Hand-over note after the customer visit

The customer builds small assembly machines that press, lift and shuttle parts. They need a pneumatic guided slide with a tandem cylinder. Some stations run it on air alone, for thrust. Others put oil in one stage for a slow, even feed, and no air may get into that oil.

**Ratings**
- Stroke 25.4 mm. The user can shorten it by hand at the forward end.
- Thrust out (pressure times area) at 5.5 bar: 666 N with air in both stages, 353 N with oil in one. At 10.3 bar on air: 1248 N.
- Speed up to 200 mm/s on air, and 5 to 60 mm/s on oil, set separately for each direction.
- Payload 7.7 kg at the tool face, with no more than 0.2 mm of sag at full stroke.

**Size and mass**
- At most 310 mm long retracted, 125 mm wide and 46 mm high.
- At most 3 kg.

**Surroundings**
- Filtered air, 1.4 to 10.3 bar, from one outside valve. The customer supplies the oil reservoir and piping.
- -29 to 82 °C.
- Hoses must not move with the slide.

**Interfaces**
- Ports: 1/8 NPT.
- Machine: four screws on a 38.1 mm square, either 5/16-18 from one side or 1/4 in through from the other, and two 5/16 in dowels 44.45 mm apart.
- Tooling: four 1/4-20 screws on 57.15 x 22.225 mm and two 3/16 in dowels 57.15 mm apart.

**Volume**
- 300 a year.

Our shop saws, mills, turns, grinds, hones, bends sheet and welds. Outside firms cast, forge, mould, harden, plate and anodise for us, and the usual dealers stock bearings, seals and fasteners.

---

**What the two duties ask of the bore**

The oil feed sets the bore, because only one stage drives then. 353 N at 0.55 N/mm² needs 642 mm², and a 28.575 mm (1-1/8 in) bore has 641 mm². With air in both stages the second piston adds its ring area. Round a 9.5 mm rod that is 570 mm², so 1211 mm² gives 666 N at 5.5 bar and 1248 N at 10.3 bar.

The worst pressure comes when both stages push on air and the outlet of one ring is shut. That ring then holds the whole thrust: 1248 N / 570 mm² = 22 bar.

**One stack or two cylinders**

Two ready-made cylinders could be coupled end to end. The open rod between them would need the 25.4 mm stroke plus about 20 mm for a coupling, which makes the slide about 318 mm long. I build one tie-rod stack instead: front head, tube, two middle heads with a 6.35 mm spacer between them, tube and rear cap. The slide is then 279.4 mm long.

The oil goes in the front stage. There the rod passes through both ends, so both sides displace the same volume and oil leaving one side can refill the other. In the rear stage the areas differ by 71 mm², and every stroke would push 1.8 cm³ in or out of the reservoir.

**Carrying 7.7 kg ahead of the block**

Two 12.7 mm shafts move with the tool plate and run in an aluminium bearing block, two bushings to a shaft. At full stroke the tool face is 69.6 mm ahead of the front bushings' middle, and the bushing centres are 35 mm apart. The payload's 75.5 N becomes 226 N on the front pair and 150 N on the rear pair.

Plain bronze bushings at a friction of 0.15 would take 56 N of the 353 N feed thrust and tend to stick and slip at 5 mm/s. I choose ball bushings.

Shaft bending is 75.5 × 69.6² × 104.6 / (3 × 205,000 × 2554) = 0.024 mm. A play of 0.05 mm in each bushing adds about 0.12 mm. Shafts of 3/8 in would bend three times as much and use up the 0.2 mm.

The block is 69.85 x 111.1 x 41.3 mm. Its volume is about 225 cm³: 0.6 kg in 6061-T6, 1.8 kg in steel. Steel would break the 3 kg limit. Both guide bores and the cylinder's pilot are bored in one set-up, because their alignment decides whether the slide binds.

The shafts are 79.4 mm apart so that the moving stop collars pass the front head's speed control, even with its needle wide open.

**Pistons on a rod in two pieces**

A one-piece rod would have to step down behind the front piston to let it on, and the front stage's two areas would no longer match. So the front rod has a 1/4-28 stud that passes through the piston and screws into the rear rod. A ground pilot, 3.5 mm into the rear rod, centres the joint. The rods are stainless 303, ground to 9.5 mm.

The aluminium pistons sit between steel washers, which bear on 67 mm² of each piston. Two U-cups back to back seal both ways, and a PTFE band keeps metal off the tube.

The rod's 5/16-24 end is clamped in the tool plate by two nuts, through an 8.75 mm hole. The thread is 7.9 mm, so the rod finds its own centre and does not fight the guides.

**Keeping air out of the oil**

Each middle head has its own rod cup. One bronze bushing centres both heads and the spacer. Its drain grooves lead whatever passes either cup to a 2.5 mm vent in the spacer.

**Metering both ways**

Each front-stage head has a needle and a ball check beside its port. Fluid enters past the ball and leaves past the needle. Both close directly on drilled edges, so the heads are free-cutting steel. As set, a needle leaves about 0.5 mm², which should give about 21 mm/s on oil.

On air the rear stage must be held too. Each of its ports has a fixed 1 mm hole, which passes 110 to 125 cm³/s when choked. A ring of 570 mm² at 200 mm/s displaces 114 cm³/s.

**Holding 22 bar**

The tubes are aluminium with a 2.4 mm wall, honed and hard anodised. Hoop stress is 2.2 × 28.6 / (2 × 2.37) = 13 MPa, against a yield strength of about 240. The same pressure pulls 1254 N on four tie rods. Tightened to 2.3 N m, each rod holds about 2.4 kN (2.3 / (0.2 × 0.00483 m)). At -29 °C the tubes' extra shrinkage of 0.06 mm takes at most about half of that. The four still hold at least about 4.8 kN, so the joints stay shut.

**Stops**

A split collar on each shaft carries the forward stop and can be clamped anywhere along it. A urethane bumper ahead of the collar meets the adapter plate. With both set alike, each collar takes 624 N. Its 8-32 screw at 4 N m pulls about 4.8 kN, and at a friction of 0.12 on two sides that holds about 1.15 kN. One collar alone could slip under the full 1248 N, so both are set against one gauge. The blow of the moving payload comes on top: its force has to be worked out, and the clamp strengthened if it can slip.

Going back, a urethane pad in the rear piston meets the cap. At the full 25.4 mm stroke the front piston keeps 1 mm free at both ends. It has a pad too, which meets the front head if the collars are set too far back.

**Making 300 a year**

No piece justifies a mould or die at this volume. The heads and cap are turned from 37 mm square bar, then drilled and zinc plated. Block and tool plate are milled, and the adapter plate is sawn from flat bar. Bushings, pistons, rods, needles, glands and check plugs are turned. Ball bushings, retaining rings, seals, wear bands, pads, bumpers, balls, washers, screws and hexagon nuts are bought.

There are no cables. All four ports are in fixed heads and face the same way, so no hose flexes.

**Assembly and service**

The valves go into the front-stage heads first. The nose bushing goes into the front head, and the adapter plate shuts it in. The rod with its front piston enters from behind, followed by tube, middle heads, rear piston, second tube and cap. Each tie rod is locked in its nut and driven from the rear like a bolt.

The cylinder then screws to the block, which already holds its ball bushings. Tool plate, shafts, bumpers and collars come last. Both rod bushings are slip fits and come out for a change of cups.

**Check against the brief**

- Stroke: met, 25.4 mm, shortened by moving the collars.
- Thrust: met as pressure times area, at 666, 353 and 1248 N. Seal friction may take 15%; to be tested.
- Air speed: missed. With the needles as set I expect 160 to 200 mm/s with the payload, but opened wide they may let the slide reach about 430 mm/s. The hole of the front stage's restrictors has to be found first, by test at both ends of the air supply.
- Oil feed of 5 to 60 mm/s, each way: to be tested.
- Payload and sag: to be tested; about 0.15 mm expected.
- Size: met, 279.4 x 111.1 x 41.3 mm against 310 x 125 x 46.
- Mass: about 2.7 kg by estimate; to be weighed.
- Air supply: on air, to be tested at 1.4 bar, where the thrust is 170 N before friction. Missed on oil at the low end, where the feed needs about 2.1 bar. Question to the customer: will the oil stations always have that much? If not, cups with less friction have to be found and tried.
- Temperature: to be tested. Cold oil will slow the feed. The ball bushings' usual resin cages end at 80 °C, so steel cages have to be specified.
- Air kept out of the oil: vented between the cups; to be tested.
- Still hoses and ports: met, four 1/8 NPT in fixed heads.
- Machine and tooling patterns: spacings as asked, but the dowel holes still need a fit and a position tolerance in the model.
- Volume: bar work and milling suit 300 a year, but the check springs need an outside winder, still to be found.

Weak spots, all still open:
- Needles opened wide on air may let the slide reach about 430 mm/s, twice its rating. For air, the front stage's ports must get fixed restrictors too, left out on oil; their hole has to be found by test, because it also throttles the filling side.
- The ports open 2.1 mm above the block's underside, so fittings reach below it and the machine must leave room, which the customer has yet to confirm.
- The gaps behind the tool plate and ahead of the bumpers close under power, and the machine must guard them: will the customer do so?

The model that follows does not have the restrictors, the dowel holes' tolerances or the steel cages yet. They hold up its release, and so do the sum for the blow on the collars and the customer's answers about 2.1 bar, the room and the guards.

design.py (build123d, millimetres) builds the pieces and their assembly, and ends with product, the parts list, where each made piece names the folder of its shop programs. Its other words: bodies: what moves as one, the first standing still; joins: how the copies of a body hold; joints: a tree, each at 0 in the pose drawn; after: joints that move first; holds_by: the pair that keeps a setting, or hand, or load; stops: copies that meet at the end of a range; springs: their two ends; order: each copy with the way it comes from, and how far; show: about six seconds of the product at work; stands: false if it is held, hung or bolted down; mounted: what a wall, door or bench holds; comes_out: pulls right out; carries: the load of its use; yearly: how many are made in a year; spec: the ratings, loads, sizes and flows of such a product; drives: what moves each axis; tools: tool points with their payload; tolerances: datums, sizes and fits that matter, by piece. Part 1 of 2:

FILE: design.py
import math
from collections import namedtuple

from build123d import *


INCH = 25.4
STROKE = 1 * INCH
BORE = 1.125 * INCH
EDGE = 0.3  # broken edges
LEAD = 0.5  # lead-in at seats and bores
DRILL_ANGLE = 118

# Threads: major diameter, pitch, tap drill
Thread = namedtuple("Thread", "name d pitch drill")
UNC_8 = Thread("8-32 UNC", 4.17, INCH / 32, 3.4)
UNF_10 = Thread("10-32 UNF", 4.83, INCH / 32, 4.05)
UNC_14 = Thread("1/4-20 UNC", 6.35, INCH / 20, 5.1)
UNF_14 = Thread("1/4-28 UNF", 6.32, INCH / 28, 5.45)  # class 2A major diameter
UNS_14 = Thread("1/4-40 UNS", 6.35, INCH / 40, 5.75)
UNC_516 = Thread("5/16-18 UNC", 7.94, INCH / 18, 6.55)
UNF_516 = Thread("5/16-24 UNF", 7.91, INCH / 24, 6.9)  # class 2A major diameter
TAP_LEAD = 1.5  # pitches at the tip of a bottoming tap; the depths of tapped holes include them
# Ports, ASME B1.20.1: major diameter at the mouth, taper, and full thread for hand-tight plus three wrench turns plus one of tolerance
PORT_D, PORT_TAPER, PORT_THREAD_L, PORT_PITCH = 10.24, 1 / 16, 8, INCH / 27
PORT_TAP_L = round(PORT_THREAD_L + TAP_LEAD * PORT_PITCH, 1)
NPT_18 = Thread("1/8-27 NPT", round(PORT_D - PORT_TAPER * PORT_TAP_L / 2, 2), PORT_PITCH, 8.8)
MOUTH = 0.15  # countersink beyond a thread's major diameter, a side
CLEAR_10, CLEAR_14 = 5.2, 6.75  # clearance drills for No. 10 and 1/4 screws
SINK_14 = 10.3  # counterbore for a 1/4 cap screw

# Socket cap screws, ASME B18.3: thread, length, head diameter, key
Screw = namedtuple("Screw", "thread length head key")
PLATE_SCREW = Screw(UNF_10, 12.7, 7.92, 3.97)
SHAFT_SCREW = Screw(UNC_14, 19.05, 9.52, 4.76)
COLLAR_SCREW = Screw(UNC_8, 9.525, 6.86, 3.57)
# Hexagon nuts, ASME B18.2.2, and a thin panel nut for the needles: thread, across flats, thickness
Nut = namedtuple("Nut", "thread flats thick")
ROD_NUT = Nut(UNF_516, 12.7, 6.75)
PISTON_NUT = Nut(UNF_14, 11.11, 5.56)
NEEDLE_NUT = Nut(UNC_8, 9.525, 2.38)


def pattern(u, v):
    """The corners of a centred rectangle."""
    return [(u / 2, v / 2), (-u / 2, v / 2), (-u / 2, -v / 2), (u / 2, -v / 2)]


# Bearing block: origin in the middle of its rear face, x along the travel
BLOCK_L, BLOCK_W, BLOCK_H = 2.75 * INCH, 4.375 * INCH, 1.625 * INCH
AXIS_Z = BLOCK_H / 2
SHAFT_PITCH = 3.125 * INCH
SHAFT_YS = (-SHAFT_PITCH / 2, SHAFT_PITCH / 2)
MOUNT_PITCH = 1.5 * INCH
MOUNT_HOLES = [(BLOCK_L / 2 + x, y) for x, y in pattern(MOUNT_PITCH, MOUNT_PITCH)]
MOUNT_SINK_DEPTH = 25.4
DOWEL_D, DOWEL_PITCH = 7.94, 1.75 * INCH  # for 5/16 dowel pins
DOWEL_HOLES = [(BLOCK_L / 2, side * DOWEL_PITCH / 2) for side in (-1, 1)]
SIDE_HOLES = [(BLOCK_L / 2 + x, z) for x, z in pattern(2 * INCH, 1.125 * INCH)]
SIDE_THREAD_L, SIDE_DRILL_L = 11.5, 13.5  # 1.5 diameters of full 1/4-20 thread
PILOT_D = 0.75 * INCH  # takes the nose bushing and passes the rod's nut
TIE_PITCH = 1.125 * INCH
TIE_HOLES = pattern(TIE_PITCH, TIE_PITCH)
ADAPTER_HOLES = pattern(2 * INCH, TIE_PITCH)
ADAPTER_THREAD_L, ADAPTER_DRILL_L = 7.7, 9.2
HEAD_POCKET_D, HEAD_POCKET_L = 8.75, 5.5  # room for the heads of the cylinder's screws

# Ball bushings LMB8 (1/2 x 7/8 x 1-1/4 in) and their 7/8 in internal retaining rings
GUIDE_D, GUIDE_L = 0.875 * INCH, 1.25 * INCH
GUIDE_SPACER_D, GUIDE_SPACER_BORE, GUIDE_SPACER_L = 22, 16, 3.2
GUIDE_END_PLAY = 0.2
RING_GROOVE_D, RING_GROOVE_W, RING_T = 23.65, 1.2, 1.07
RING_X = 2 * GUIDE_L + GUIDE_SPACER_L + GUIDE_END_PLAY

# Adapter plate and tool plate: origin in the middle of the rear face
PLATE_W, PLATE_H = 4.25 * INCH, 1.5 * INCH
ADAPTER_T = 0.25 * INCH
SHAFT_CLEAR_D = 14.3
TOOL_T, TOOL_GAP = 0.875 * INCH, 0.125 * INCH
TOOL_X = BLOCK_L + TOOL_GAP
TOOL_EDGE_HOLES = [(TOOL_T / 2, side * MOUNT_PITCH / 2) for side in (-1, 1)]
TOOL_EDGE_THREAD_L = 15
TOOL_END_X = TOOL_T - 0.5 * INCH
TOOL_END_THREAD_L = (PLATE_W - SHAFT_PITCH) / 2  # through into the shaft screw's hole
TOOL_FACE_PITCH = 2.25 * INCH
TOOL_FACE_HOLES = pattern(TOOL_FACE_PITCH, 0.875 * INCH)
TOOL_FACE_THREAD_L, TOOL_FACE_DRILL_L = 12, 15
TOOL_DOWELS = [(side * TOOL_FACE_PITCH / 2, 0) for side in (-1, 1)]
TOOL_DOWEL_D, TOOL_DOWEL_L = 4.76, 7  # for 3/16 dowel pins
SHAFT_SEAT_D, SHAFT_SEAT_L = 12.73, 6  # 0.501 in, for shafting as sold
SHAFT_SINK_L = 6.75
ROD_END_CLEAR_D = 8.75
NUT_POCKET_D, NUT_POCKET_L = 22, 12  # room for a 1/2 socket
REAM_STOCK, REAM_RUNOUT = 0.15, 1  # what a drill leaves on the diameter, and how much deeper it goes

# Guide shafts, stop collars and bumpers
SHAFT_D, SHAFT_L, SHAFT_CHAMFER = 0.5 * INCH, 132, 0.8
SHAFT_THREAD_L, SHAFT_DRILL_L = 12, 15
COLLAR_D, COLLAR_L, COLLAR_CHAMFER, COLLAR_SLIT = 1.125 * INCH, 10.3, 0.7, 1.2
COLLAR_SCREW_R, COLLAR_SEAT, COLLAR_SINK_D, COLLAR_CLEAR_D = 10.3, 3.6, 7.2, 4.5
BUMPER_D, BUMPER_L = 23.8, 0.25 * INCH

# Heads and cap: origin in the middle of the face that takes the tube, z into the head, the port on +x
HEAD_W, HEAD_CORNER, HEAD_L, CAP_L = 37, 0.4, 0.75 * INCH, 0.5 * INCH
SPIGOT_D, SPIGOT_L = BORE - 0.08, 4.2
TUBE_RING_BORE, TUBE_RING_CORD = 26, 1.5
TUBE_GROOVE_D, TUBE_GROOVE_W, TUBE_GROOVE_Z = 26.2, 2, -2.1
PORT_Z = 0.25 * INCH
PORT_DRILL_L = 10.9
AIR_D, AIR_X, AIR_L = 2.5, 8.8, 3.9  # from the rear stage's chambers toward their ports
ORIFICE_D = 1  # on from there into the port: holds the rear stage to the rated speed
CAP_POCKET_D, CAP_POCKET_L = 13.5, 5.5  # room for the rear piston's nut
CAP_SLOT_X, CAP_SLOT_W, CAP_SLOT_L = 10.5, 3, 1  # leads air to both sides of the seated pad
TIE_CLEAR_D = 5
TIE_MOUTH = 0.4
TIE_SINK_D, TIE_SINK_L = 7, 10
ROD_CLEAR_D = 10.3
NOSE_SEAT_D, CENTRE_SEAT_D, BUSH_SEAT_L = 0.875 * INCH, 0.625 * INCH, 4.5
BUSH_SEAT_Z = HEAD_L - BUSH_SEAT_L
ROD_CUP_D, ROD_CUP_L, ROD_CUP_ROOM = 0.5 * INCH, 2.4, 2.8  # U-cup 3/8 x 1/2 in, in an open pocket behind its bushing

# Speed controls: a needle on one side of the head and a ball check on the other; depths are from the side face
VALVE_X = 7.94
VALVE_SPOT_D, VALVE_SPOT_L = 11.9, 0.5
SEAT_D, SEAT_L, SEAT_DRILL_L = 2.4, 12.7, 15  # drilled on into the port
VALVE_AIR_D, SEAT_WALL = 2.4, 0.8  # passages from chamber to valve, and the steel that they leave round a seat
NEEDLE_AIR_Y, NEEDLE_AIR_L = 6.7, SPIGOT_L + PORT_Z - SEAT_D / 2 - SEAT_WALL  # flat-bottomed, ahead of the needle's O-ring
CHECK_AIR_X, CHECK_AIR_Y, CHECK_AIR_L = 6, 9, 10.5  # into the spring's room, behind the ball
# Gland: a slotted sleeve under the lock nut, screwed home on a step; origin at its nose
GLAND_TAP_L, GLAND_STEP_L = 5.6, 6.6
GLAND_L, GLAND_NOSE_D, GLAND_NOSE_L = 5.9, 5.55, 2
GLAND_SLOT_W, GLAND_SLOT_L = 1, 0.8
NEEDLE_BORE_D, NEEDLE_REAM_L, NEEDLE_LEAD = 4.76, 11.5, 0.35  # takes the needle's O-ring
# Check plug: origin under its hexagon head, which shuts an O-ring into a counterbore
PLUG_FLATS, PLUG_HEAD_L, PLUG_BEVEL = 0.375 * INCH, 2, 0.9
PLUG_STEM_L, PLUG_TAP_L, PLUG_PIN_D = 5.5, 7.3, 1.9
PLUG_RELIEF_D, PLUG_RELIEF_W = 3.8, 1.3
PLUG_RING_BORE, PLUG_RING_CORD, PLUG_SINK_D, PLUG_SINK_L = 5, 1, 7.1, 0.78
BALL_D, BALL_LIFT = 3.175, 1
SPRING_D, SPRING_WIRE, SPRING_COILS, SPRING_PRELOAD = 2.6, 0.2, 7, 1
# Needle: origin at its point; its thread runs in the gland and takes the lock nut, and its land can't pass the gland
NEEDLE_L = 19.1
NEEDLE_TIP_D, NEEDLE_STEM_D, NEEDLE_TAPER_L = 1.6, 2.8, 2.4
NEEDLE_LAND_D, NEEDLE_LAND_Z, NEEDLE_SHOULDER_Z = NEEDLE_BORE_D - 0.08, 3.1, 5.7  # round the O-ring
NEEDLE_RING_BORE, NEEDLE_RING_CORD, NEEDLE_RING_Z = 3, 1, 4.35
NEEDLE_GROOVE_D, NEEDLE_GROOVE_W = 3.15, 1.3  # the O-ring's groove and the thread's relief
NEEDLE_RELIEF_Z = NEEDLE_SHOULDER_Z + NEEDLE_GROOVE_W / 2
NEEDLE_KEY, NEEDLE_KEY_L, NEEDLE_PILOT_D, NEEDLE_PILOT_L = 1.98, 2, 2, 2.6  # 5/64 hexagon key
NEEDLE_OPEN = 135  # degrees off its seat, as set: 0.5 mm2
PORT_CAP_D, PORT_CAP_T, PORT_CAP_L = 14.8, 1.2, 5

# Tubes, spacer and tie rods
TUBE_D, TUBE_L, TUBE_LEAD = 1.3125 * INCH, STROKE + 1 * INCH, 0.8
HARD_COAT = 0.025  # half of it grows into the bore, which it closes to size
TUBE_BORE = BORE + HARD_COAT
LEAD_ANGLE = 30  # where a seal passes
SPACER_D, SPACER_L, VENT_D = TUBE_D, 0.25 * INCH, 2.5
TIE_D, TIE_L, TIE_THREAD_L = 4.3, 164.5, 12
TIE_ENGAGED = 10  # in the front head
TIE_NUT_D, TIE_NUT_L, TIE_NUT_THREAD_L, TIE_NUT_KEY, TIE_NUT_KEY_L = 6.85, 9.7, 7, 3.97, 2.5  # 5/32 hexagon key

# Rod bushings: slip fits that come out for a change of seals
BUSH_BORE, BUSH_PLAY = 9.6, 0.03
NOSE_FLANGE_D, NOSE_FLANGE_L = NOSE_SEAT_D - BUSH_PLAY, BUSH_SEAT_L - 0.15  # shut in by the adapter plate
NOSE_D, NOSE_BUSH_L = PILOT_D - BUSH_PLAY, 17  # pilots the cylinder in adapter plate and block
WIPER_Z, WIPER_W = NOSE_BUSH_L - 2, 1.6
CENTRE_END_PLAY = 0.25
CENTRE_BUSH_D, CENTRE_BUSH_L = CENTRE_SEAT_D - BUSH_PLAY, 2 * BUSH_SEAT_L + SPACER_L - CENTRE_END_PLAY  # pilots both middle heads and the spacer
DRAIN_INNER_D, DRAIN_OUTER_D, DRAIN_W = 10.6, 14.4, 3.2  # grooves that lead what passes either cup to the spacer's vent

# Pistons: origin in the middle, both faces alike; U-cups 7/8 x 1-1/8 in and a wear band 1/8 x 1/16 in
PISTON_D, PISTON_L, PISTON_BORE = 28.2, 14.2, 6.5
CUP_GROOVE_D, CUP_GROOVE_W, CUP_Z, CUP_L = 0.875 * INCH, 3.5, 4.35, 3.175
BAND_W, BAND_T = INCH / 8, INCH / 16
BAND_GROOVE_D, BAND_GROOVE_W = BORE - 2 * BAND_T - 0.1, 3.4
WASHER_D, WASHER_BORE, WASHER_T = 0.5 * INCH, 6.73, 1.6  # NAS1149F0463P; flush in each face, they spread the rods' shoulders over the aluminium
STUD_RING_BORE, STUD_RING_CORD, STUD_SINK_D, STUD_SINK_L = 6.5, 1, 8.1, 1.3  # under a washer
PAD_D, PAD_BORE, PAD_T = 20.6, 14.3, 2.4  # round the washer on the face that can meet the cylinder's end
RECESS_D, RECESS_MOUTH_D = 20.4, 19.9  # a dovetail that keeps the pad
PAD_PROUD = PAD_T - WASHER_T
PISTON_GAP = 1  # behind the front piston when the rear pad is home; as much is left ahead of the front pad at full stroke

# Piston rods: origin at the shoulder that takes the piston
ROD_NOMINAL, ROD_D = 0.375 * INCH, 9.5  # 3/8 in f8
ROD_NECK_D, RAMP_ANGLE = 9, 15  # what enters a rod cup is under its free lip, and a cone opens the lip
STUD_D, STUD_FILLET = PISTON_BORE - 0.025, 0.2
FRONT_STUD_L, FRONT_PILOT_L = 26, PISTON_L + 3.5  # its plain part reaches on into the rear rod and centres it
REAR_STUD_L, REAR_PILOT_L = 21, 12.6
ROD_PILOT_L, ROD_TAP_L, ROD_DRILL_L = 4.5, 13.5, 15.5
ROD_KEY, ROD_KEY_L, ROD_KEY_DRILL_D, ROD_KEY_DRILL_L = 3.175, 3, 3.2, 3.7  # 1/8 hexagon key, in the rear stud
FRONT_ROD_L, ROD_END_L, ROD_THREAD_L, ROD_NECK_L = 149.5, 32, 30, 12
FLATS_AF, FLATS_L = 7.94, 8  # 5/16 spanner, on the neck
FLATS_Z = FRONT_ROD_L - ROD_END_L - ROD_NECK_L / 2

# Places along the travel, retracted
FRONT_HEAD_X = -ADAPTER_T - HEAD_L
FRONT_MIDDLE_X = FRONT_HEAD_X - TUBE_L
SPACER_X = FRONT_MIDDLE_X - HEAD_L - SPACER_L
REAR_MIDDLE_X = SPACER_X - HEAD_L
CAP_X = REAR_MIDDLE_X - TUBE_L
REAR_PISTON_X = CAP_X + SPIGOT_L + PAD_PROUD + PISTON_L / 2  # its pad on the cap
FRONT_PISTON_X = FRONT_MIDDLE_X + SPIGOT_L + PISTON_GAP + PISTON_L / 2
REAR_ROD_L = FRONT_PISTON_X - REAR_PISTON_X - PISTON_L
BUMPER_X = -ADAPTER_T - STROKE - BUMPER_L
COLLAR_X = BUMPER_X - COLLAR_L / 2
FRONT_VALVE_X, REAR_VALVE_X = FRONT_HEAD_X + PORT_Z, FRONT_MIDDLE_X - PORT_Z
VALVE_XS = (FRONT_VALVE_X, REAR_VALVE_X)
PORT_XS = (*VALVE_XS, REAR_MIDDLE_X + PORT_Z, CAP_X - PORT_Z)


def point(d):
    """The length of a twist drill's point."""
    return d / 2 / math.tan(math.radians(DRILL_ANGLE / 2))


def reamer_drill(d):
    """The stock drill that goes before a reamer."""
    return round(math.floor((d - REAM_STOCK) * 20 + 1e-6) / 20, 2)


def flare(length):
    """What a seal's lead-in of that length adds to a bore's diameter."""
    return 2 * length * math.tan(math.radians(LEAD_ANGLE))


# Places across the speed controls, from the middle of the head
VALVE_Z = AXIS_Z - VALVE_X
SPOT_Y, GLAND_Y, SEAT_Y = (HEAD_W / 2 - depth for depth in (VALVE_SPOT_L, GLAND_STEP_L, SEAT_L))
NEEDLE_DRILL_L, CHECK_DRILL_L = (SEAT_L - point(d - SEAT_D) for d in (reamer_drill(NEEDLE_BORE_D), UNF_10.drill))
BALL_Y = SEAT_Y + math.sqrt(BALL_D**2 - SEAT_D**2) / 2
SPRING_Y = BALL_Y + math.sqrt(BALL_D**2 - (SPRING_D - 2 * SPRING_WIRE) ** 2) / 2
SPRING_L = SPOT_Y - PLUG_STEM_L - SPRING_Y
PLUG_PIN_L = SPOT_Y - PLUG_STEM_L - BALL_Y - BALL_D / 2 - BALL_LIFT
NEEDLE_Y = SEAT_Y - NEEDLE_TAPER_L * (SEAT_D - NEEDLE_TIP_D) / (NEEDLE_STEM_D - NEEDLE_TIP_D) + UNC_8.pitch * NEEDLE_OPEN / 360
NEEDLE_OUT = round((GLAND_Y - NEEDLE_Y - NEEDLE_SHOULDER_Z) / UNC_8.pitch * 360)  # degrees until its land meets the gland
RAMP_L = (ROD_D - ROD_NECK_D) / 2 / math.tan(math.radians(RAMP_ANGLE))


# Features. Holes go down from the current locations.
DOWN = (Align.CENTER, Align.CENTER, Align.MAX)
UP = (Align.CENTER, Align.CENTER, Align.MIN)


def bored(d, depth, mouth=0.0):
    Cylinder(d / 2, depth, align=DOWN, mode=Mode.SUBTRACT)
    if mouth:
        Cone(d / 2, d / 2 + mouth, mouth, align=DOWN, mode=Mode.SUBTRACT)


def drilled(d, depth):
    bored(d, depth)
    with Locations((0, 0, -depth)):
        Cone(0, d / 2, point(d), align=DOWN, mode=Mode.SUBTRACT)


def tapped(thread, length, drill_depth=None, mouth=MOUTH):
    bored(thread.d, length, mouth)
    if drill_depth:
        drilled(thread.drill, drill_depth)


def reamed(d, depth, drill_depth, mouth=0.0):
    bored(d, depth, mouth)
    drilled(reamer_drill(d), drill_depth)


def hexagon(flats, plane=Plane.XY):
    with BuildSketch(plane) as sketch:
        RegularPolygon(flats / 2, 6, major_radius=False)
    return sketch.sketch


def half_section(*corners):
    """A sketch to revolve about Z, from corners given as (diameter, z)."""
    with BuildSketch(Plane.XZ) as sketch:
        with BuildLine():
            Polyline(*[(d / 2, z) for d, z in corners], close=True)
        make_face()
    return sketch.sketch


def groove(inner, outer, middle, width):
    low, high = middle - width / 2, middle + width / 2
    revolve(half_section((inner, low), (outer, low), (outer, high), (inner, high)), Axis.Z, mode=Mode.SUBTRACT)


def rims(part, *places):
    """The circular edges about Z at each (diameter, z)."""
    circles = part.edges().filter_by(GeomType.CIRCLE)
    return [e for e in circles for d, z in places if abs(2 * e.radius - d) < 1e-3 and (e.arc_center - Vector(0, 0, z)).length < 1e-3]


def end_face(x, way):
    """A face across the travel; its sketch's u and v are the piece's y and z, u mirrored on a rear face."""
    return Plane((x, 0, 0), x_dir=(0, way, 0), z_dir=(way, 0, 0))


def side_face(y, way):
    return Plane((0, y, 0), x_dir=(1, 0, 0), z_dir=(0, way, 0))


def flat_face(z, way):
    return Plane((0, 0, z), x_dir=(1, 0, 0), z_dir=(0, 0, way))


SHAFT_HOLES = [(y, 0) for y in SHAFT_YS]
FROM_REAR = (Align.MIN, Align.CENTER, Align.CENTER)


def make_bearing_block():
    rear, front = end_face(0, -1), end_face(BLOCK_L, 1)
    top, bottom = flat_face(BLOCK_H / 2, 1), flat_face(-BLOCK_H / 2, -1)
    with BuildPart() as block:
        Box(BLOCK_L, BLOCK_W, BLOCK_H, align=FROM_REAR)
        chamfer(block.edges(), EDGE)
        with Locations(rear, front):
            bored(PILOT_D, BLOCK_L, LEAD)
            with Locations(*SHAFT_HOLES):
                bored(GUIDE_D, BLOCK_L, EDGE)
        with Locations(end_face(RING_X, -1)), Locations(*SHAFT_HOLES):
            bored(RING_GROOVE_D, RING_GROOVE_W)
        with Locations(rear):
            with Locations(*ADAPTER_HOLES):
                tapped(UNF_10, ADAPTER_THREAD_L, ADAPTER_DRILL_L)
            with Locations(*TIE_HOLES):
                bored(HEAD_POCKET_D, HEAD_POCKET_L)
        with Locations(top), Locations(*MOUNT_HOLES):
            tapped(UNC_516, BLOCK_H)
        with Locations(bottom), Locations(*MOUNT_HOLES):
            bored(SINK_14, MOUNT_SINK_DEPTH)
        with Locations(top, bottom), Locations(*DOWEL_HOLES):
            bored(DOWEL_D, BLOCK_H, MOUTH)
        with Locations(side_face(BLOCK_W / 2, 1), side_face(-BLOCK_W / 2, -1)), Locations(*SIDE_HOLES):
            tapped(UNC_14, SIDE_THREAD_L, SIDE_DRILL_L, EDGE)
    return block.part


def make_tool_plate():
    with BuildPart() as plate:
        Box(TOOL_T, PLATE_W, PLATE_H, align=FROM_REAR)
        chamfer(plate.edges(), EDGE)
        with Locations(end_face(0, -1)):
            bored(ROD_END_CLEAR_D, TOOL_T, EDGE)
            with Locations(*SHAFT_HOLES):
                bored(SHAFT_SEAT_D, SHAFT_SEAT_L, LEAD)
                bored(CLEAR_14, TOOL_T)
        with Locations(end_face(TOOL_T, 1)):
            bored(NUT_POCKET_D, NUT_POCKET_L, EDGE)
            with Locations(*SHAFT_HOLES):
                bored(SINK_14, SHAFT_SINK_L)
            with Locations(*TOOL_FACE_HOLES):
                tapped(UNC_14, TOOL_FACE_THREAD_L, TOOL_FACE_DRILL_L)
            with Locations(*TOOL_DOWELS):
                reamed(TOOL_DOWEL_D, TOOL_DOWEL_L, TOOL_DOWEL_L + REAM_RUNOUT, MOUTH)
        with Locations(flat_face(PLATE_H / 2, 1), flat_face(-PLATE_H / 2, -1)), Locations(*TOOL_EDGE_HOLES):
            bored(UNC_516.drill, PLATE_H)
            tapped(UNC_516, TOOL_EDGE_THREAD_L)
        with Locations(side_face(PLATE_W / 2, 1), side_face(-PLATE_W / 2, -1)), Locations((TOOL_END_X, 0)):
            tapped(UNF_10, TOOL_END_THREAD_L, mouth=EDGE)
    return plate.part


def make_adapter_plate():
    with BuildPart() as plate:
        Box(ADAPTER_T, PLATE_W, PLATE_H, align=FROM_REAR)
        chamfer(plate.edges().filter_by(Axis.X, reverse=True), EDGE)
        with Locations(end_face(0, -1), end_face(ADAPTER_T, 1)):
            bored(PILOT_D, ADAPTER_T, LEAD)
            with Locations(*SHAFT_HOLES):
                bored(SHAFT_CLEAR_D, ADAPTER_T)
            with Locations(*TIE_HOLES, *ADAPTER_HOLES):
                bored(CLEAR_10, ADAPTER_T)
    return plate.part


SPIGOT_FACE = flat_face(-SPIGOT_L, -1)
PORT_FACE = Plane((HEAD_W / 2, 0, PORT_Z), z_dir=(1, 0, 0))


def valve_face(side):
    return Plane((VALVE_X, side * HEAD_W / 2, PORT_Z), z_dir=(0, side, 0))


def head_body(head, length):
    """Square bar with the tube's spigot, its O-ring groove and the port."""
    with BuildSketch() as bar:
        RectangleRounded(HEAD_W, HEAD_W, HEAD_CORNER)
    extrude(bar.sketch, length)
    Cylinder(SPIGOT_D / 2, SPIGOT_L, align=DOWN)
    chamfer(rims(head, (SPIGOT_D, -SPIGOT_L)), EDGE)
    groove(TUBE_GROOVE_D, SPIGOT_D + 1, TUBE_GROOVE_Z, TUBE_GROOVE_W)
    with Locations(PORT_FACE):
        bored(NPT_18.drill, PORT_DRILL_L)
        Cone((PORT_D - PORT_TAPER * PORT_TAP_L) / 2, PORT_D / 2, PORT_TAP_L, align=DOWN, mode=Mode.SUBTRACT)
        Cone(PORT_D / 2 - MOUTH, PORT_D / 2 + MOUTH, 2 * MOUTH, align=DOWN, mode=Mode.SUBTRACT)


def rod_way(seat):
    """The bushing's seat, the rod cup's pocket and the rod's clearance."""
    with Locations(flat_face(HEAD_L, 1)):
        bored(seat, BUSH_SEAT_L, EDGE)
        bored(ROD_CLEAR_D, HEAD_L + SPIGOT_L)
    with Locations(flat_face(BUSH_SEAT_Z, 1)):
        bored(ROD_CUP_D, ROD_CUP_ROOM, EDGE)


def speed_control(needle_side):
    """Two cross holes into the port's floor: one is the needle's seat, the other the ball's."""
    with Locations(valve_face(needle_side)):
        bored(VALVE_SPOT_D, VALVE_SPOT_L)
        with Locations((0, 0, -VALVE_SPOT_L)):
            tapped(UNS_14, GLAND_TAP_L - VALVE_SPOT_L)
        bored(UNS_14.drill, GLAND_STEP_L)
        reamed(NEEDLE_BORE_D, NEEDLE_REAM_L, NEEDLE_DRILL_L)
        with Locations((0, 0, -GLAND_STEP_L)):
            Cone(NEEDLE_BORE_D / 2, (NEEDLE_BORE_D + flare(NEEDLE_LEAD)) / 2, NEEDLE_LEAD, align=DOWN, mode=Mode.SUBTRACT)
        drilled(SEAT_D, SEAT_DRILL_L)
    with Locations(valve_face(-needle_side)):
        bored(VALVE_SPOT_D, VALVE_SPOT_L)
        bored(PLUG_SINK_D, VALVE_SPOT_L + PLUG_SINK_L)
        tapped(UNF_10, PLUG_TAP_L, CHECK_DRILL_L)
        drilled(SEAT_D, SEAT_DRILL_L)
    with Locations(SPIGOT_FACE):
        with Locations((VALVE_X, -needle_side * NEEDLE_AIR_Y)):
            bored(VALVE_AIR_D, NEEDLE_AIR_L)
        with Locations((CHECK_AIR_X, needle_side * CHECK_AIR_Y)):
            drilled(VALVE_AIR_D, CHECK_AIR_L)


def air_way():
    with Locations(SPIGOT_FACE), Locations((AIR_X, 0)):
        drilled(AIR_D, AIR_L)
        bored(ORIFICE_D, SPIGOT_L + PORT_Z)


def tie_holes(length):
    with Locations(flat_face(0, -1), flat_face(length, 1)), Locations(*TIE_HOLES):
        bored(TIE_CLEAR_D, length, TIE_MOUTH)


def make_front_head():
    with BuildPart() as head:
        head_body(head, HEAD_L)
        rod_way(NOSE_SEAT_D)
        speed_control(-1)
        with Locations(flat_face(0, -1)), Locations(*TIE_HOLES):
            tapped(UNF_10, HEAD_L, mouth=TIE_MOUTH)
    return head.part


def make_front_middle_head():
    with BuildPart() as head:
        head_body(head, HEAD_L)
        rod_way(CENTRE_SEAT_D)
        speed_control(1)
        tie_holes(HEAD_L)
    return head.part


def make_rear_middle_head():
    with BuildPart() as head:
        head_body(head, HEAD_L)
        rod_way(CENTRE_SEAT_D)
        air_way()
        tie_holes(HEAD_L)
    return head.part


def make_rear_cap():
    with BuildPart() as cap:
        head_body(cap, CAP_L)
        air_way()
        with Locations(SPIGOT_FACE):
            drilled(CAP_POCKET_D, CAP_POCKET_L)
        with BuildSketch(SPIGOT_FACE):
            SlotCenterPoint((CAP_SLOT_X / 2, 0), (CAP_SLOT_X, 0), CAP_SLOT_W)
        extrude(amount=-CAP_SLOT_L, mode=Mode.SUBTRACT)
        tie_holes(CAP_L)
        with Locations(flat_face(CAP_L, 1)), Locations(*TIE_HOLES):
            bored(TIE_SINK_D, TIE_SINK_L)
    return cap.part


def make_centre_spacer():
    with BuildPart() as spacer:
        Cylinder(SPACER_D / 2, SPACER_L, align=UP)
        Hole(CENTRE_SEAT_D / 2)
        chamfer(spacer.edges().filter_by(GeomType.CIRCLE), EDGE)
        with Locations(Plane((SPACER_D / 2, 0, SPACER_L / 2), z_dir=(1, 0, 0))):
            bored(VENT_D, SPACER_D / 2)  # vents the room between the two middle rod cups, so that no air gets into the oil
    return spacer.part


def make_cylinder_tube():
    mouth = TUBE_BORE + flare(TUBE_LEAD)
    with BuildPart() as tube:
        revolve(half_section((mouth, 0), (TUBE_D, 0), (TUBE_D, TUBE_L), (mouth, TUBE_L), (TUBE_BORE, TUBE_L - TUBE_LEAD), (TUBE_BORE, TUBE_LEAD)), Axis.Z)
    return tube.part


def make_tie_rod():
    with BuildPart() as rod:
        Cylinder(TIE_D / 2, TIE_L, align=UP)
        with Locations((0, 0, 0), (0, 0, TIE_L - TIE_THREAD_L)):
            Cylinder(UNF_10.d / 2, TIE_THREAD_L, align=UP)
        chamfer(rims(rod, (UNF_10.d, 0), (UNF_10.d, TIE_L)), LEAD)
    return rod.part


def make_tie_rod_nut():
    with BuildPart() as nut:
        Cylinder(TIE_NUT_D / 2, TIE_NUT_L, align=UP)
        chamfer(rims(nut, (TIE_NUT_D, TIE_NUT_L)), EDGE)
        Hole(UNF_10.drill / 2)
        with Locations(flat_face(0, -1)):
            tapped(UNF_10, TIE_NUT_THREAD_L)
        extrude(hexagon(TIE_NUT_KEY, Plane.XY.offset(TIE_NUT_L)), -TIE_NUT_KEY_L, mode=Mode.SUBTRACT)
    return nut.part


def make_nose_bushing():
    with BuildPart() as bush:
        Cylinder(NOSE_FLANGE_D / 2, NOSE_FLANGE_L, align=UP)
        Cylinder(NOSE_D / 2, NOSE_BUSH_L, align=UP)
        Hole(BUSH_BORE / 2)
        chamfer(rims(bush, (NOSE_FLANGE_D, 0), (BUSH_BORE, 0), (BUSH_BORE, NOSE_BUSH_L)), EDGE)
        chamfer(rims(bush, (NOSE_D, NOSE_BUSH_L)), LEAD)
        groove(0, ROD_CUP_D, WIPER_Z, WIPER_W)
    return bush.part


def make_centre_bushing():
    """Origin in the middle."""
    with BuildPart() as bush:
        Cylinder(CENTRE_BUSH_D / 2, CENTRE_BUSH_L)
        Hole(BUSH_BORE / 2)
        chamfer(bush.edges().filter_by(GeomType.CIRCLE), EDGE)
        groove(0, DRAIN_INNER_D, 0, DRAIN_W)
        groove(DRAIN_OUTER_D, CENTRE_SEAT_D, 0, DRAIN_W)
        with Locations(Plane((CENTRE_BUSH_D / 2, 0, 0), z_dir=(1, 0, 0))):
            bored(VENT_D, CENTRE_BUSH_D / 2)
    return bush.part


def make_piston():
    face = PISTON_L / 2
    floor = face - WASHER_T
    with BuildPart() as piston:
        Cylinder(PISTON_D / 2, PISTON_L)
        chamfer(piston.edges().filter_by(GeomType.CIRCLE), EDGE)
        Hole(PISTON_BORE / 2)
        groove(BAND_GROOVE_D, BORE, 0, BAND_GROOVE_W)
        for side in (-1, 1):
            groove(CUP_GROOVE_D, BORE, side * CUP_Z, CUP_GROOVE_W)
            with Locations(flat_face(side * face, side)):
                Cone(RECESS_D / 2, RECESS_MOUTH_D / 2, WASHER_T, align=DOWN, mode=Mode.SUBTRACT)
            with Locations(flat_face(side * floor, side)):
                bored(STUD_SINK_D, STUD_SINK_L, EDGE)
    return piston.part


def rod_body(rod, length, stud, pilot):
    """The sealing diameter with its cone, and the stud: plain through the piston, then threaded."""
    Cone(ROD_NECK_D / 2, ROD_D / 2, RAMP_L, align=UP)
    with Locations((0, 0, RAMP_L)):
        Cylinder(ROD_D / 2, length - RAMP_L, align=UP)
    Cylinder(STUD_D / 2, pilot, align=DOWN)
    Cylinder(UNF_14.d / 2, stud, align=DOWN)
    fillet(rims(rod, (STUD_D, 0)), STUD_FILLET)
    chamfer(rims(rod, (UNF_14.d, -stud)), LEAD)


def make_front_piston_rod():
    shoulder = FRONT_ROD_L - ROD_END_L
    neck = shoulder - ROD_NECK_L
    with BuildPart() as rod:
        rod_body(rod, neck - RAMP_L, FRONT_STUD_L, FRONT_PILOT_L)
        with Locations((0, 0, neck)):
            Cone(ROD_D / 2, ROD_NECK_D / 2, RAMP_L, align=DOWN)
            Cylinder(ROD_NECK_D / 2, ROD_NECK_L, align=UP)
        with Locations((0, 0, shoulder)):
            Cone(ROD_NECK_D / 2, UNF_516.d / 2, (ROD_NECK_D - UNF_516.d) / 2, align=UP)
            Cylinder(UNF_516.d / 2, ROD_END_L, align=UP)
        chamfer(rims(rod, (UNF_516.d, FRONT_ROD_L)), SHAFT_CHAMFER)
        with Locations(*[(side * (FLATS_AF + ROD_D) / 2, 0, FLATS_Z) for side in (-1, 1)]):
            Box(ROD_D, ROD_D, FLATS_L, mode=Mode.SUBTRACT)
    return rod.part


def make_rear_piston_rod():
    with BuildPart() as rod:
        rod_body(rod, REAR_ROD_L, REAR_STUD_L, REAR_PILOT_L)
        chamfer(rims(rod, (ROD_D, REAR_ROD_L)), MOUTH)
        with Locations(flat_face(REAR_ROD_L, 1)):
            bored(PISTON_BORE, ROD_PILOT_L, EDGE)
            tapped(UNF_14, ROD_TAP_L, ROD_DRILL_L)
        with Locations(flat_face(-REAR_STUD_L, -1)):
            drilled(ROD_KEY_DRILL_D, ROD_KEY_DRILL_L)
        extrude(hexagon(ROD_KEY, Plane.XY.offset(-REAR_STUD_L)), ROD_KEY_L, mode=Mode.SUBTRACT)
    return rod.part


def make_guide_shaft():
    with BuildPart() as shaft:
        Cylinder(SHAFT_D / 2, SHAFT_L, align=DOWN)
        chamfer(shaft.edges().filter_by(GeomType.CIRCLE), SHAFT_CHAMFER)
        tapped(UNC_14, SHAFT_THREAD_L, SHAFT_DRILL_L)
    return shaft.part


def make_bushing_spacer():
    with BuildPart() as spacer:
        Cylinder(GUIDE_SPACER_D / 2, GUIDE_SPACER_L, align=UP)
        Hole(GUIDE_SPACER_BORE / 2)
        chamfer(rims(spacer, (GUIDE_SPACER_D, 0), (GUIDE_SPACER_D, GUIDE_SPACER_L)), EDGE)
    return spacer.part


def make_stop_collar():
    """Slit on +y; the screw comes from +x."""
    with BuildPart() as collar:
        Cylinder(COLLAR_D / 2, COLLAR_L)
        chamfer(collar.edges().filter_by(GeomType.CIRCLE), COLLAR_CHAMFER)
        Hole(SHAFT_D / 2)
        chamfer(rims(collar, (SHAFT_D, -COLLAR_L / 2), (SHAFT_D, COLLAR_L / 2)), EDGE)
        with Locations(Plane((COLLAR_D / 2, COLLAR_SCREW_R, 0), z_dir=(1, 0, 0))):
            bored(COLLAR_SINK_D, COLLAR_D / 2 - COLLAR_SEAT)
            bored(COLLAR_CLEAR_D, COLLAR_D / 2)
            bored(UNC_8.d, COLLAR_D)
        Box(COLLAR_SLIT, COLLAR_D, COLLAR_L, align=(Align.CENTER, Align.MIN, Align.CENTER), mode=Mode.SUBTRACT)
    return collar.part


NEEDLE_POINT = [
    (NEEDLE_TIP_D, 0),
    (NEEDLE_STEM_D, NEEDLE_TAPER_L),
    (NEEDLE_LAND_D, NEEDLE_LAND_Z),
]
NEEDLE_SHANK = [(NEEDLE_LAND_D, NEEDLE_SHOULDER_Z), (UNC_8.d, NEEDLE_SHOULDER_Z), (UNC_8.d, NEEDLE_L)]


def make_needle():
    with BuildPart() as needle:
        revolve(half_section((0, 0), *NEEDLE_POINT, *NEEDLE_SHANK, (0, NEEDLE_L)), Axis.Z)
        chamfer(rims(needle, (UNC_8.d, NEEDLE_L)), LEAD)
        for z in (NEEDLE_RING_Z, NEEDLE_RELIEF_Z):
            groove(NEEDLE_GROOVE_D, NEEDLE_BORE_D, z, NEEDLE_GROOVE_W)
        with Locations(flat_face(NEEDLE_L, 1)):
            drilled(NEEDLE_PILOT_D, NEEDLE_PILOT_L)
        extrude(hexagon(NEEDLE_KEY, Plane.XY.offset(NEEDLE_L)), -NEEDLE_KEY_L, mode=Mode.SUBTRACT)
    return needle.part


def make_needle_gland():
    """The needle is screwed in from the nose's end before the gland goes into the head."""
    with BuildPart() as gland:
        Cylinder(GLAND_NOSE_D / 2, GLAND_NOSE_L, align=UP)
        with Locations((0, 0, GLAND_NOSE_L)):
            Cylinder(UNS_14.d / 2, GLAND_L - GLAND_NOSE_L, align=UP)
        chamfer(rims(gland, (UNS_14.d, GLAND_NOSE_L), (UNS_14.d, GLAND_L)), EDGE)
        with Locations(flat_face(GLAND_L, 1)):
            bored(UNC_8.d, GLAND_L)
            Box(2 * UNS_14.d, GLAND_SLOT_W, GLAND_SLOT_L, align=DOWN, mode=Mode.SUBTRACT)
    return gland.part


def make_check_plug():
    """The pin guides the spring and limits the ball's lift."""
    with BuildPart() as plug:
        extrude(hexagon(PLUG_FLATS), PLUG_HEAD_L)
        crown = [(PLUG_FLATS + 4 * PLUG_BEVEL, 0), (PLUG_FLATS + 4 * PLUG_BEVEL, PLUG_HEAD_L - PLUG_BEVEL), (PLUG_FLATS, PLUG_HEAD_L)]
        revolve(half_section((0, 0), *crown, (0, PLUG_HEAD_L)), Axis.Z, mode=Mode.INTERSECT)
        Cylinder(UNF_10.d / 2, PLUG_STEM_L, align=DOWN)
        chamfer(rims(plug, (UNF_10.d, -PLUG_STEM_L)), LEAD)
        groove(PLUG_RELIEF_D, PLUG_SINK_D, -PLUG_RELIEF_W / 2, PLUG_RELIEF_W)
        Cylinder(PLUG_PIN_D / 2, PLUG_STEM_L + PLUG_PIN_L, align=DOWN)
    return plug.part


def make_check_spring():
    with BuildPart() as spring:
        Cylinder(SPRING_D / 2, SPRING_L, align=UP)
        Hole(SPRING_D / 2 - SPRING_WIRE)
    return spring.part


# Bought parts


def make_screw(size):
    d = size.thread.d
    with BuildPart() as screw:
        Cylinder(size.head / 2, d, align=UP)
        Cylinder(d / 2, size.length, align=DOWN)
        chamfer(rims(screw, (size.head, d), (d, -size.length)), d / 10)
        extrude(hexagon(size.key, Plane.XY.offset(d)), -0.55 * d, mode=Mode.SUBTRACT)
    return screw.part


def make_nut(size):
    bevel = size.flats / 10
    with BuildPart() as nut:
        extrude(hexagon(size.flats), size.thick)
        crown = [(size.flats, 0), (size.flats + 4 * bevel, bevel), (size.flats + 4 * bevel, size.thick - bevel), (size.flats, size.thick)]
        revolve(half_section((size.thread.d, 0), *crown, (size.thread.d, size.thick)), Axis.Z, mode=Mode.INTERSECT)
    return nut.part


def make_washer(outer, bore, thick):
    with BuildPart() as washer:
        Cylinder(outer / 2, thick, align=UP)
        Hole(bore / 2)
    return washer.part


def make_o_ring(bore, cord):
    with BuildPart() as ring:
        Torus((bore + cord) / 2, cord / 2)
    return ring.part


def make_u_cup(inner, outer, length):
    """Heel at z = -length / 2; the lips open toward +z and are drawn free, a little beyond the faces that they seal."""
    wall, heel, lips = outer - inner, -length / 2, length / 2
    across = [(0.04, heel), (0.96, heel), (0.96, 0), (1.11, lips), (0.82, lips), (0.58, 0), (0.42, 0), (0.18, lips), (-0.11, lips), (0.04, 0)]
    with BuildPart() as cup:
        revolve(half_section(*[(inner + share * wall, z) for share, z in across]), Axis.Z)
    return cup.part


def make_rod_wiper():
    half = WIPER_W / 2 - 0.05
    with BuildPart() as wiper:
        revolve(half_section((ROD_CLEAR_D, -half), (ROD_CUP_D, -half), (ROD_CUP_D, half), (ROD_CUP_D - 1.6, half), (ROD_CUP_D - 2, 0), (ROD_D + 0.6, half), (ROD_D, half)), Axis.Z)
        Box(0.5, ROD_CUP_D, WIPER_W, align=(Align.CENTER, Align.MIN, Align.CENTER), mode=Mode.SUBTRACT)
    return wiper.part


def make_wear_band():
    with BuildPart() as band:
        Cylinder(BAND_GROOVE_D / 2 + BAND_T, BAND_W)
        Hole(BAND_GROOVE_D / 2)
        Box(1, BORE, BAND_GROOVE_W, align=(Align.CENTER, Align.MIN, Align.CENTER), mode=Mode.SUBTRACT)
    return band.part


def make_ball_bushing():
    """Steel shell with its two ring grooves and the recesses of its end seals."""
    shell = GUIDE_D - 0.015
    with BuildPart() as bushing:
        Cylinder(shell / 2, GUIDE_L, align=UP)
        chamfer(bushing.edges().filter_by(GeomType.CIRCLE), LEAD)
        Hole((SHAFT_D + 0.03) / 2)
        for z in (4.2, GUIDE_L - 4.2):
            groove(20.85, GUIDE_D, z, 1.17)
        with Locations(flat_face(0, -1), flat_face(GUIDE_L, 1)):
            bored(18, 0.6)
    return bushing.part


def make_retaining_ring():
    with BuildPart() as ring:
        with BuildSketch():
            Circle(RING_GROOVE_D / 2)
            with Locations((0, 0.4)):
                Circle(10.1, mode=Mode.SUBTRACT)
            with PolarLocations(9.6, 2, 66, 48, endpoint=True):
                Circle(1.9)
                Circle(0.8, mode=Mode.SUBTRACT)
            Rectangle(4.6, RING_GROOVE_D, align=(Align.CENTER, Align.MIN), mode=Mode.SUBTRACT)
        extrude(amount=RING_T)
    return ring.part


def make_bumper():
    with BuildPart() as bumper:
        Cylinder(BUMPER_D / 2, BUMPER_L, align=UP)
        Hole((SHAFT_D - 0.2) / 2)  # drawn free: it clings to the shaft
    return bumper.part


def make_ball():
    with BuildPart() as ball:
        Sphere(BALL_D / 2)
    return ball.part


def make_port_cap():
    with BuildPart() as cap:
        Cylinder(PORT_CAP_D / 2, PORT_CAP_T, align=UP)
        fillet(rims(cap, (PORT_CAP_D, PORT_CAP_T)), LEAD)
        Cone((NPT_18.d - PORT_TAPER * PORT_CAP_L) / 2, NPT_18.d / 2, PORT_CAP_L, align=DOWN)
        with Locations(flat_face(-PORT_CAP_L, -1)):
            bored(7.5, PORT_CAP_L - 1)
        with Locations(flat_face(PORT_CAP_T, 1)), PolarLocations(0, 2, 0, 180):
            Box(6, 1, 1, align=DOWN, mode=Mode.SUBTRACT)
    return cap.part


# Placing


def along(x, y=0.0, z=0.0, way=1):
    """A piece's z along the travel, or against it, and its x toward the port face."""
    return Plane((x, y, AXIS_Z + z), x_dir=(0, 0, -1), z_dir=(way, 0, 0)).location


def across(x, y, spin=0):
    """On a speed control's axis, a piece's z pointing outward."""
    return Plane((x, y, VALVE_Z), x_dir=(1, 0, 0), z_dir=(0, math.copysign(1, y), 0)).location * Rot(0, 0, spin)


def under(x, y, z):
    """A piece's z pointing down."""
    return Location((x, y, z), (180, 0, 0))


if __name__ == "__main__":
    front_head, front_middle, rear_middle, cap = along(FRONT_HEAD_X), along(FRONT_MIDDLE_X, way=-1), along(REAR_MIDDLE_X), along(CAP_X, way=-1)
    bored_heads = (front_head, front_middle, rear_middle)
    pistons = (along(FRONT_PISTON_X), along(REAR_PISTON_X))
    flip, bush_seat = Rot(180, 0, 0), Pos(0, 0, BUSH_SEAT_Z)
    recess = Pos(0, 0, PISTON_L / 2 - WASHER_T)
    tube, piston, tie_rod, tie_rod_nut = make_cylinder_tube(), make_piston(), make_tie_rod(), make_tie_rod_nut()
    guide_shaft, bushing_spacer, stop_collar = make_guide_shaft(), make_bushing_spacer(), make_stop_collar()
    needle, needle_gland, check_plug, check_spring = make_needle(), make_needle_gland(), make_check_plug(), make_check_spring()
    plate_screw, shaft_screw, collar_screw = make_screw(PLATE_SCREW), make_screw(SHAFT_SCREW), make_screw(COLLAR_SCREW)
    rod_nut, needle_nut = make_nut(ROD_NUT), make_nut(NEEDLE_NUT)
    rod_cup, piston_cup = make_u_cup(ROD_NOMINAL, ROD_CUP_D, ROD_CUP_L), make_u_cup(CUP_GROOVE_D, BORE, CUP_L)
    tube_ring, stud_ring = make_o_ring(TUBE_RING_BORE, TUBE_RING_CORD), make_o_ring(STUD_RING_BORE, STUD_RING_CORD)
    needle_ring, plug_ring = make_o_ring(NEEDLE_RING_BORE, NEEDLE_RING_CORD), make_o_ring(PLUG_RING_BORE, PLUG_RING_CORD)
    piston_washer, piston_pad = make_washer(WASHER_D, WASHER_BORE, WASHER_T), make_washer(PAD_D, PAD_BORE, PAD_T)
    ball_bushing, retaining_ring, bumper = make_ball_bushing(), make_retaining_ring(), make_bumper()
    wear_band, ball, port_cap = make_wear_band(), make_ball(), make_port_cap()
    assembly = Compound(children=[
        Location((0, 0, AXIS_Z)) * make_bearing_block(),  # Bearing block-1
        *[along(x, y) * ball_bushing for y in SHAFT_YS for x in (RING_X - GUIDE_L, GUIDE_END_PLAY)],  # Ball bushing
        *[along(GUIDE_END_PLAY + GUIDE_L, y) * bushing_spacer for y in SHAFT_YS],  # Bushing spacer
        *[along(RING_X, y) * retaining_ring for y in SHAFT_YS],  # Retaining ring
        Location((-ADAPTER_T, 0, AXIS_Z)) * make_adapter_plate(),  # Adapter plate-1
        *[along(-ADAPTER_T, y, z, -1) * plate_screw for y, z in ADAPTER_HOLES],  # Adapter screw
        *[along(0, y, z) * plate_screw for y, z in TIE_HOLES],  # Cylinder screw
        front_head * make_front_head(),  # Front head-1
        front_middle * make_front_middle_head(),  # Front middle head-1
        along(SPACER_X) * make_centre_spacer(),  # Centre spacer-1
        rear_middle * make_rear_middle_head(),  # Rear middle head-1
        cap * make_rear_cap(),  # Rear cap-1
        *[along(x) * tube for x in (FRONT_MIDDLE_X, CAP_X)],  # Cylinder tube
        *[head * Pos(0, 0, TUBE_GROOVE_Z) * tube_ring for head in (*bored_heads, cap)],  # Tube O-ring
        *[along(FRONT_HEAD_X + TIE_ENGAGED - TIE_L, y, z) * tie_rod for y, z in TIE_HOLES],  # Tie rod
        *[along(CAP_X - CAP_L + TIE_SINK_L, y, z, -1) * tie_rod_nut for y, z in TIE_HOLES],  # Tie rod nut
        along(-ADAPTER_T - NOSE_FLANGE_L) * make_nose_bushing(),  # Nose bushing-1
        along(SPACER_X + SPACER_L / 2) * make_centre_bushing(),  # Centre bushing-1
        *[head * bush_seat * Pos(0, 0, -ROD_CUP_L / 2) * flip * rod_cup for head in bored_heads],  # Rod seal
        along(-ADAPTER_T - NOSE_FLANGE_L + WIPER_Z) * make_rod_wiper(),  # Rod wiper-1
        *[across(x, -NEEDLE_Y) * needle for x in VALVE_XS],  # Needle
        *[across(x, -NEEDLE_Y - NEEDLE_RING_Z) * needle_ring for x in VALVE_XS],  # Needle O-ring
        *[across(x, -GLAND_Y) * needle_gland for x in VALVE_XS],  # Needle gland
        *[across(x, -SPOT_Y, spin) * needle_nut for x, spin in zip(VALVE_XS, (30, 0))],  # Needle lock nut
        *[across(x, BALL_Y) * ball for x in VALVE_XS],  # Check ball
        *[across(x, SPRING_Y) * check_spring for x in VALVE_XS],  # Check spring
        *[across(x, SPOT_Y - PLUG_SINK_L / 2) * plug_ring for x in VALVE_XS],  # Plug O-ring
        *[across(x, SPOT_Y, spin) * check_plug for x, spin in zip(VALVE_XS, (0, 15))],  # Check plug
        *[under(x, 0, AXIS_Z - HEAD_W / 2) * port_cap for x in PORT_XS[:3]],  # Port cap
        *[place * piston for place in pistons],  # Piston
        *[place * turn * Pos(0, 0, CUP_Z - (CUP_GROOVE_W - CUP_L) / 2) * piston_cup for place in pistons for turn in (Rot(), flip)],  # Piston seal
        *[place * wear_band for place in pistons],  # Wear band
        *[place * recess * Pos(0, 0, -STUD_SINK_L / 2) * stud_ring for place in pistons],  # Piston O-ring
        *[place * turn * recess * piston_washer for place in pistons for turn in (Rot(), flip)],  # Piston washer
        *[place * turn * recess * piston_pad for place, turn in zip(pistons, (Rot(), flip))],  # Piston pad
        along(REAR_PISTON_X - PISTON_L / 2, way=-1) * make_nut(PISTON_NUT),  # Piston nut-1
        along(FRONT_PISTON_X + PISTON_L / 2) * make_front_piston_rod(),  # Front piston rod-1
        along(REAR_PISTON_X + PISTON_L / 2) * make_rear_piston_rod(),  # Rear piston rod-1
        Location((TOOL_X, 0, AXIS_Z)) * make_tool_plate(),  # Tool plate-1
        along(TOOL_X, way=-1) * rod_nut,  # Rod nut-1
        along(TOOL_X + TOOL_T - NUT_POCKET_L) * rod_nut,  # Rod nut-2
        *[along(TOOL_X + SHAFT_SEAT_L, y) * guide_shaft for y in SHAFT_YS],  # Guide shaft
        *[along(TOOL_X + TOOL_T - SHAFT_SINK_L, y) * shaft_screw for y in SHAFT_YS],  # Shaft screw

        *[along(BUMPER_X, y) * bumper for y in SHAFT_YS],  # Bumper
        *[along(COLLAR_X, y, way=side) * stop_collar for y, side in zip(SHAFT_YS, (-1, 1))],  # Stop collar
        *[under(COLLAR_X, y + side * COLLAR_SCREW_R, AXIS_Z - COLLAR_SEAT) * collar_screw for y, side in zip(SHAFT_YS, (-1, 1))],  # Collar screw
    ])


# The product


def copies(name, *numbers):
    return [f"{name}-{n}" for n in numbers]


def thread_on(thread, male, start, end):
    start, end = ([0, 0, v] if isinstance(v, (int, float)) else list(v) for v in (start, end))
    return {"male": male, "d": thread.d, "pitch": round(thread.pitch, 4), "from": start, "to": end}


def made(folder, material, finish, *threads):
    return {"folder": folder, "material": material, "finish": finish, **({"threads": list(threads)} if threads else {})}


def bought(name, material, finish, **more):
    return {"bought": name, "material": material, "finish": finish, **more}


def bought_screw(size, length):
    return bought(f"socket cap screw {size.thread.name} x {length} in with locking patch, ASME B18.3", "alloy steel 42CrMo4", "blackened steel", threads=[thread_on(size.thread, True, 0, -size.length)])


def bought_nut(size, kind):
    return bought(f"hexagon {kind} {size.thread.name}", "mild steel S235", "zinc steel", threads=[thread_on(size.thread, False, 0, size.thick)])


def put(names, way=None, travel=None):
    return {"put": [names] if isinstance(names, str) else names, **({"from": way, "travel": travel} if way else {})}


def group(name, *steps):
    return {"group": name, "steps": list(steps)}


ALUMINIUM, TURNING_STEEL, STAINLESS, BRONZE = "aluminium 6061-T6", "free-cutting steel 11SMnPb30", "stainless steel 303", "phosphor bronze"
FRONT, REAR, NEEDLE_SIDE, CHECK_SIDE, BELOW = [1, 0, 0], [-1, 0, 0], [0, -1, 0], [0, 1, 0], [0, 0, -1]
PORT_THREAD = thread_on(NPT_18, False, (HEAD_W / 2, 0, PORT_Z), (HEAD_W / 2 - PORT_TAP_L, 0, PORT_Z))
STAGES = ((1, "front"), (2, "rear"))
VALVE_HEADS = ((1, "Front head-1"), (2, "Front middle head-1"))
LOCK_NUT_OFF = 360 * math.ceil((NEEDLE_Y + NEEDLE_L - SPOT_Y) / UNC_8.pitch + 1)  # degrees until it is off its needle

# Thrust at 80 psi (rated) and 150 psi (peak): the rear piston's whole back, and with air on both stages the front piston's ring too
BACK_AREA = math.pi / 4 * BORE**2
RING_AREA = BACK_AREA - math.pi / 4 * ROD_NOMINAL**2
PUSH_AREA = BACK_AREA + RING_AREA
RATED_BAR, PEAK_BAR = 5.5, 10.3
PAYLOAD_KG = 7.7
THRUST, PEAK_THRUST = round(PUSH_AREA * RATED_BAR / 10), round(PUSH_AREA * PEAK_BAR / 10)
FEED_THRUST = round(BACK_AREA * RATED_BAR / 10)  # with oil in the front stage
METERED_BAR = round(PEAK_BAR * PUSH_AREA / RING_AREA)  # the worst case: behind a shut needle, one ring holds the thrust of both stages
OIL_BAR = round(1.4 + PEAK_BAR * BACK_AREA / RING_AREA)  # the reservoir's pressure and the rear stage's thrust
TOOL_POINT = [TOOL_X + TOOL_T, 0, AXIS_Z]
PORT_INSIDE_Z = AXIS_Z - HEAD_W / 2 + PORT_THREAD_L
CHAMBER_XS = (FRONT_HEAD_X - SPIGOT_L - 2, FRONT_MIDDLE_X + SPIGOT_L + PISTON_GAP / 2, REAR_MIDDLE_X - SPIGOT_L - 2, CAP_X + SPIGOT_L + PAD_PROUD / 2)
CHAMBER_Z = AXIS_Z + (BORE + PAD_D) / 4


def valve_threads(needle_side):
    return [
        thread_on(thread, False, (VALVE_X, side * (HEAD_W / 2 - start), PORT_Z), (VALVE_X, side * (HEAD_W / 2 - end), PORT_Z))
        for thread, side, start, end in ((UNS_14, needle_side, VALVE_SPOT_L, GLAND_TAP_L), (UNF_10, -needle_side, VALVE_SPOT_L + PLUG_SINK_L, PLUG_TAP_L))
    ]


def fit(at, d, size, **more):
    """A close diameter, at a point or at a height on the piece's axis."""
    return {"at": [0, 0, at] if isinstance(at, (int, float)) else list(at), "d": d, "size": size, **more}


def fitted(*features):
    return {"general": "ISO 2768-fK", "features": list(features)}


SPIGOT_FITS = [fit(EDGE + 0.4 - SPIGOT_L, SPIGOT_D, "h8"), fit(TUBE_GROOVE_Z, TUBE_GROOVE_D, "h9")]


def head_fits(seat, needle_side=0):
    needle = [fit((VALVE_X, needle_side * (GLAND_Y - 2), PORT_Z), NEEDLE_BORE_D, "H8", ra=0.8)] if needle_side else []
    return fitted(fit(HEAD_L - BUSH_SEAT_L / 2, seat, "H7", position=0.04), fit(BUSH_SEAT_Z - ROD_CUP_ROOM / 2, ROD_CUP_D, "H9", ra=0.8), *SPIGOT_FITS, *needle)


ROD_FITS = [fit(REAR_ROD_L / 2, ROD_D, "js7", ra=0.2), fit(-PISTON_L / 2, STUD_D, "h7", position=0.02)]


def flow(n, medium, bar, **more):
    return {"of": medium, "bar": bar, "in": [PORT_XS[n], 0, PORT_INSIDE_Z], "out": [CHAMBER_XS[n], 0, CHAMBER_Z], **more}


def speed_control_steps(n):
    return [
        put(f"Check ball-{n}", CHECK_SIDE, 20),
        put(f"Check spring-{n}", CHECK_SIDE, 20),
        put(f"Plug O-ring-{n}", CHECK_SIDE, 5),
        put(f"Check plug-{n}", CHECK_SIDE, 15),
        group(f"needle {n}", put(f"Needle-{n}"), put(f"Needle O-ring-{n}", CHECK_SIDE, 15), put(f"Needle gland-{n}", NEEDLE_SIDE, 15)),
        put(f"@needle {n}", NEEDLE_SIDE, 20),
        put(f"Needle lock nut-{n}", NEEDLE_SIDE, 12),
    ]


def piston_steps(n, pad_side):
    """A piston with its seals and pad goes onto its stud between two washers."""
    return [
        put(f"Piston washer-{2 * n - 1}", REAR, 30),
        group(
            f"piston {n}",
            put(f"Piston-{n}"),
            put(f"Wear band-{n}", FRONT, 15),
            put(f"Piston seal-{2 * n - 1}", FRONT, 10),
            put(f"Piston seal-{2 * n}", REAR, 10),
            put(f"Piston O-ring-{n}", FRONT, 10),
            put(f"Piston pad-{n}", pad_side, 5),
        ),
        put(f"@piston {n}", REAR, 30),
        put(f"Piston washer-{2 * n}", REAR, 20),
    ]


def cycle(out, back):
    """A stroke out and back; the ball on the side that takes oil lifts."""
    return [
        {"move": {"rear check": BALL_LIFT}, "seconds": 0.15},
        {"move": {"stroke": STROKE}, "seconds": out, "steady": True},
        {"move": {"rear check": 0, "front check": BALL_LIFT}, "seconds": 0.25},
        {"move": {"stroke": 0}, "seconds": back, "steady": True},
        {"move": {"front check": 0}, "seconds": 0.15},
    ]


def turn_both(what, degrees, seconds):
    return {"move": {f"{end} {what}": degrees for _, end in STAGES}, "seconds": seconds}


product = {
    "name": "Pneumatic guided slide with tandem cylinder",
    "yearly": 300,
    "pieces": {
        "Bearing block": made("bearing_block", ALUMINIUM, "aluminium"),
        "Tool plate": made("tool_plate", ALUMINIUM, "aluminium"),
        "Adapter plate": made("adapter_plate", "mild steel S235", "zinc steel"),
        "Front head": made("front_head", TURNING_STEEL, "zinc steel", PORT_THREAD, *valve_threads(-1), *[thread_on(UNF_10, False, (x, y, 0), (x, y, HEAD_L)) for x, y in TIE_HOLES]),
        "Front middle head": made("front_middle_head", TURNING_STEEL, "zinc steel", PORT_THREAD, *valve_threads(1)),
        "Rear middle head": made("rear_middle_head", TURNING_STEEL, "zinc steel", PORT_THREAD),
        "Rear cap": made("rear_cap", TURNING_STEEL, "zinc steel", PORT_THREAD),
        "Centre spacer": made("centre_spacer", STAINLESS, "stainless steel"),
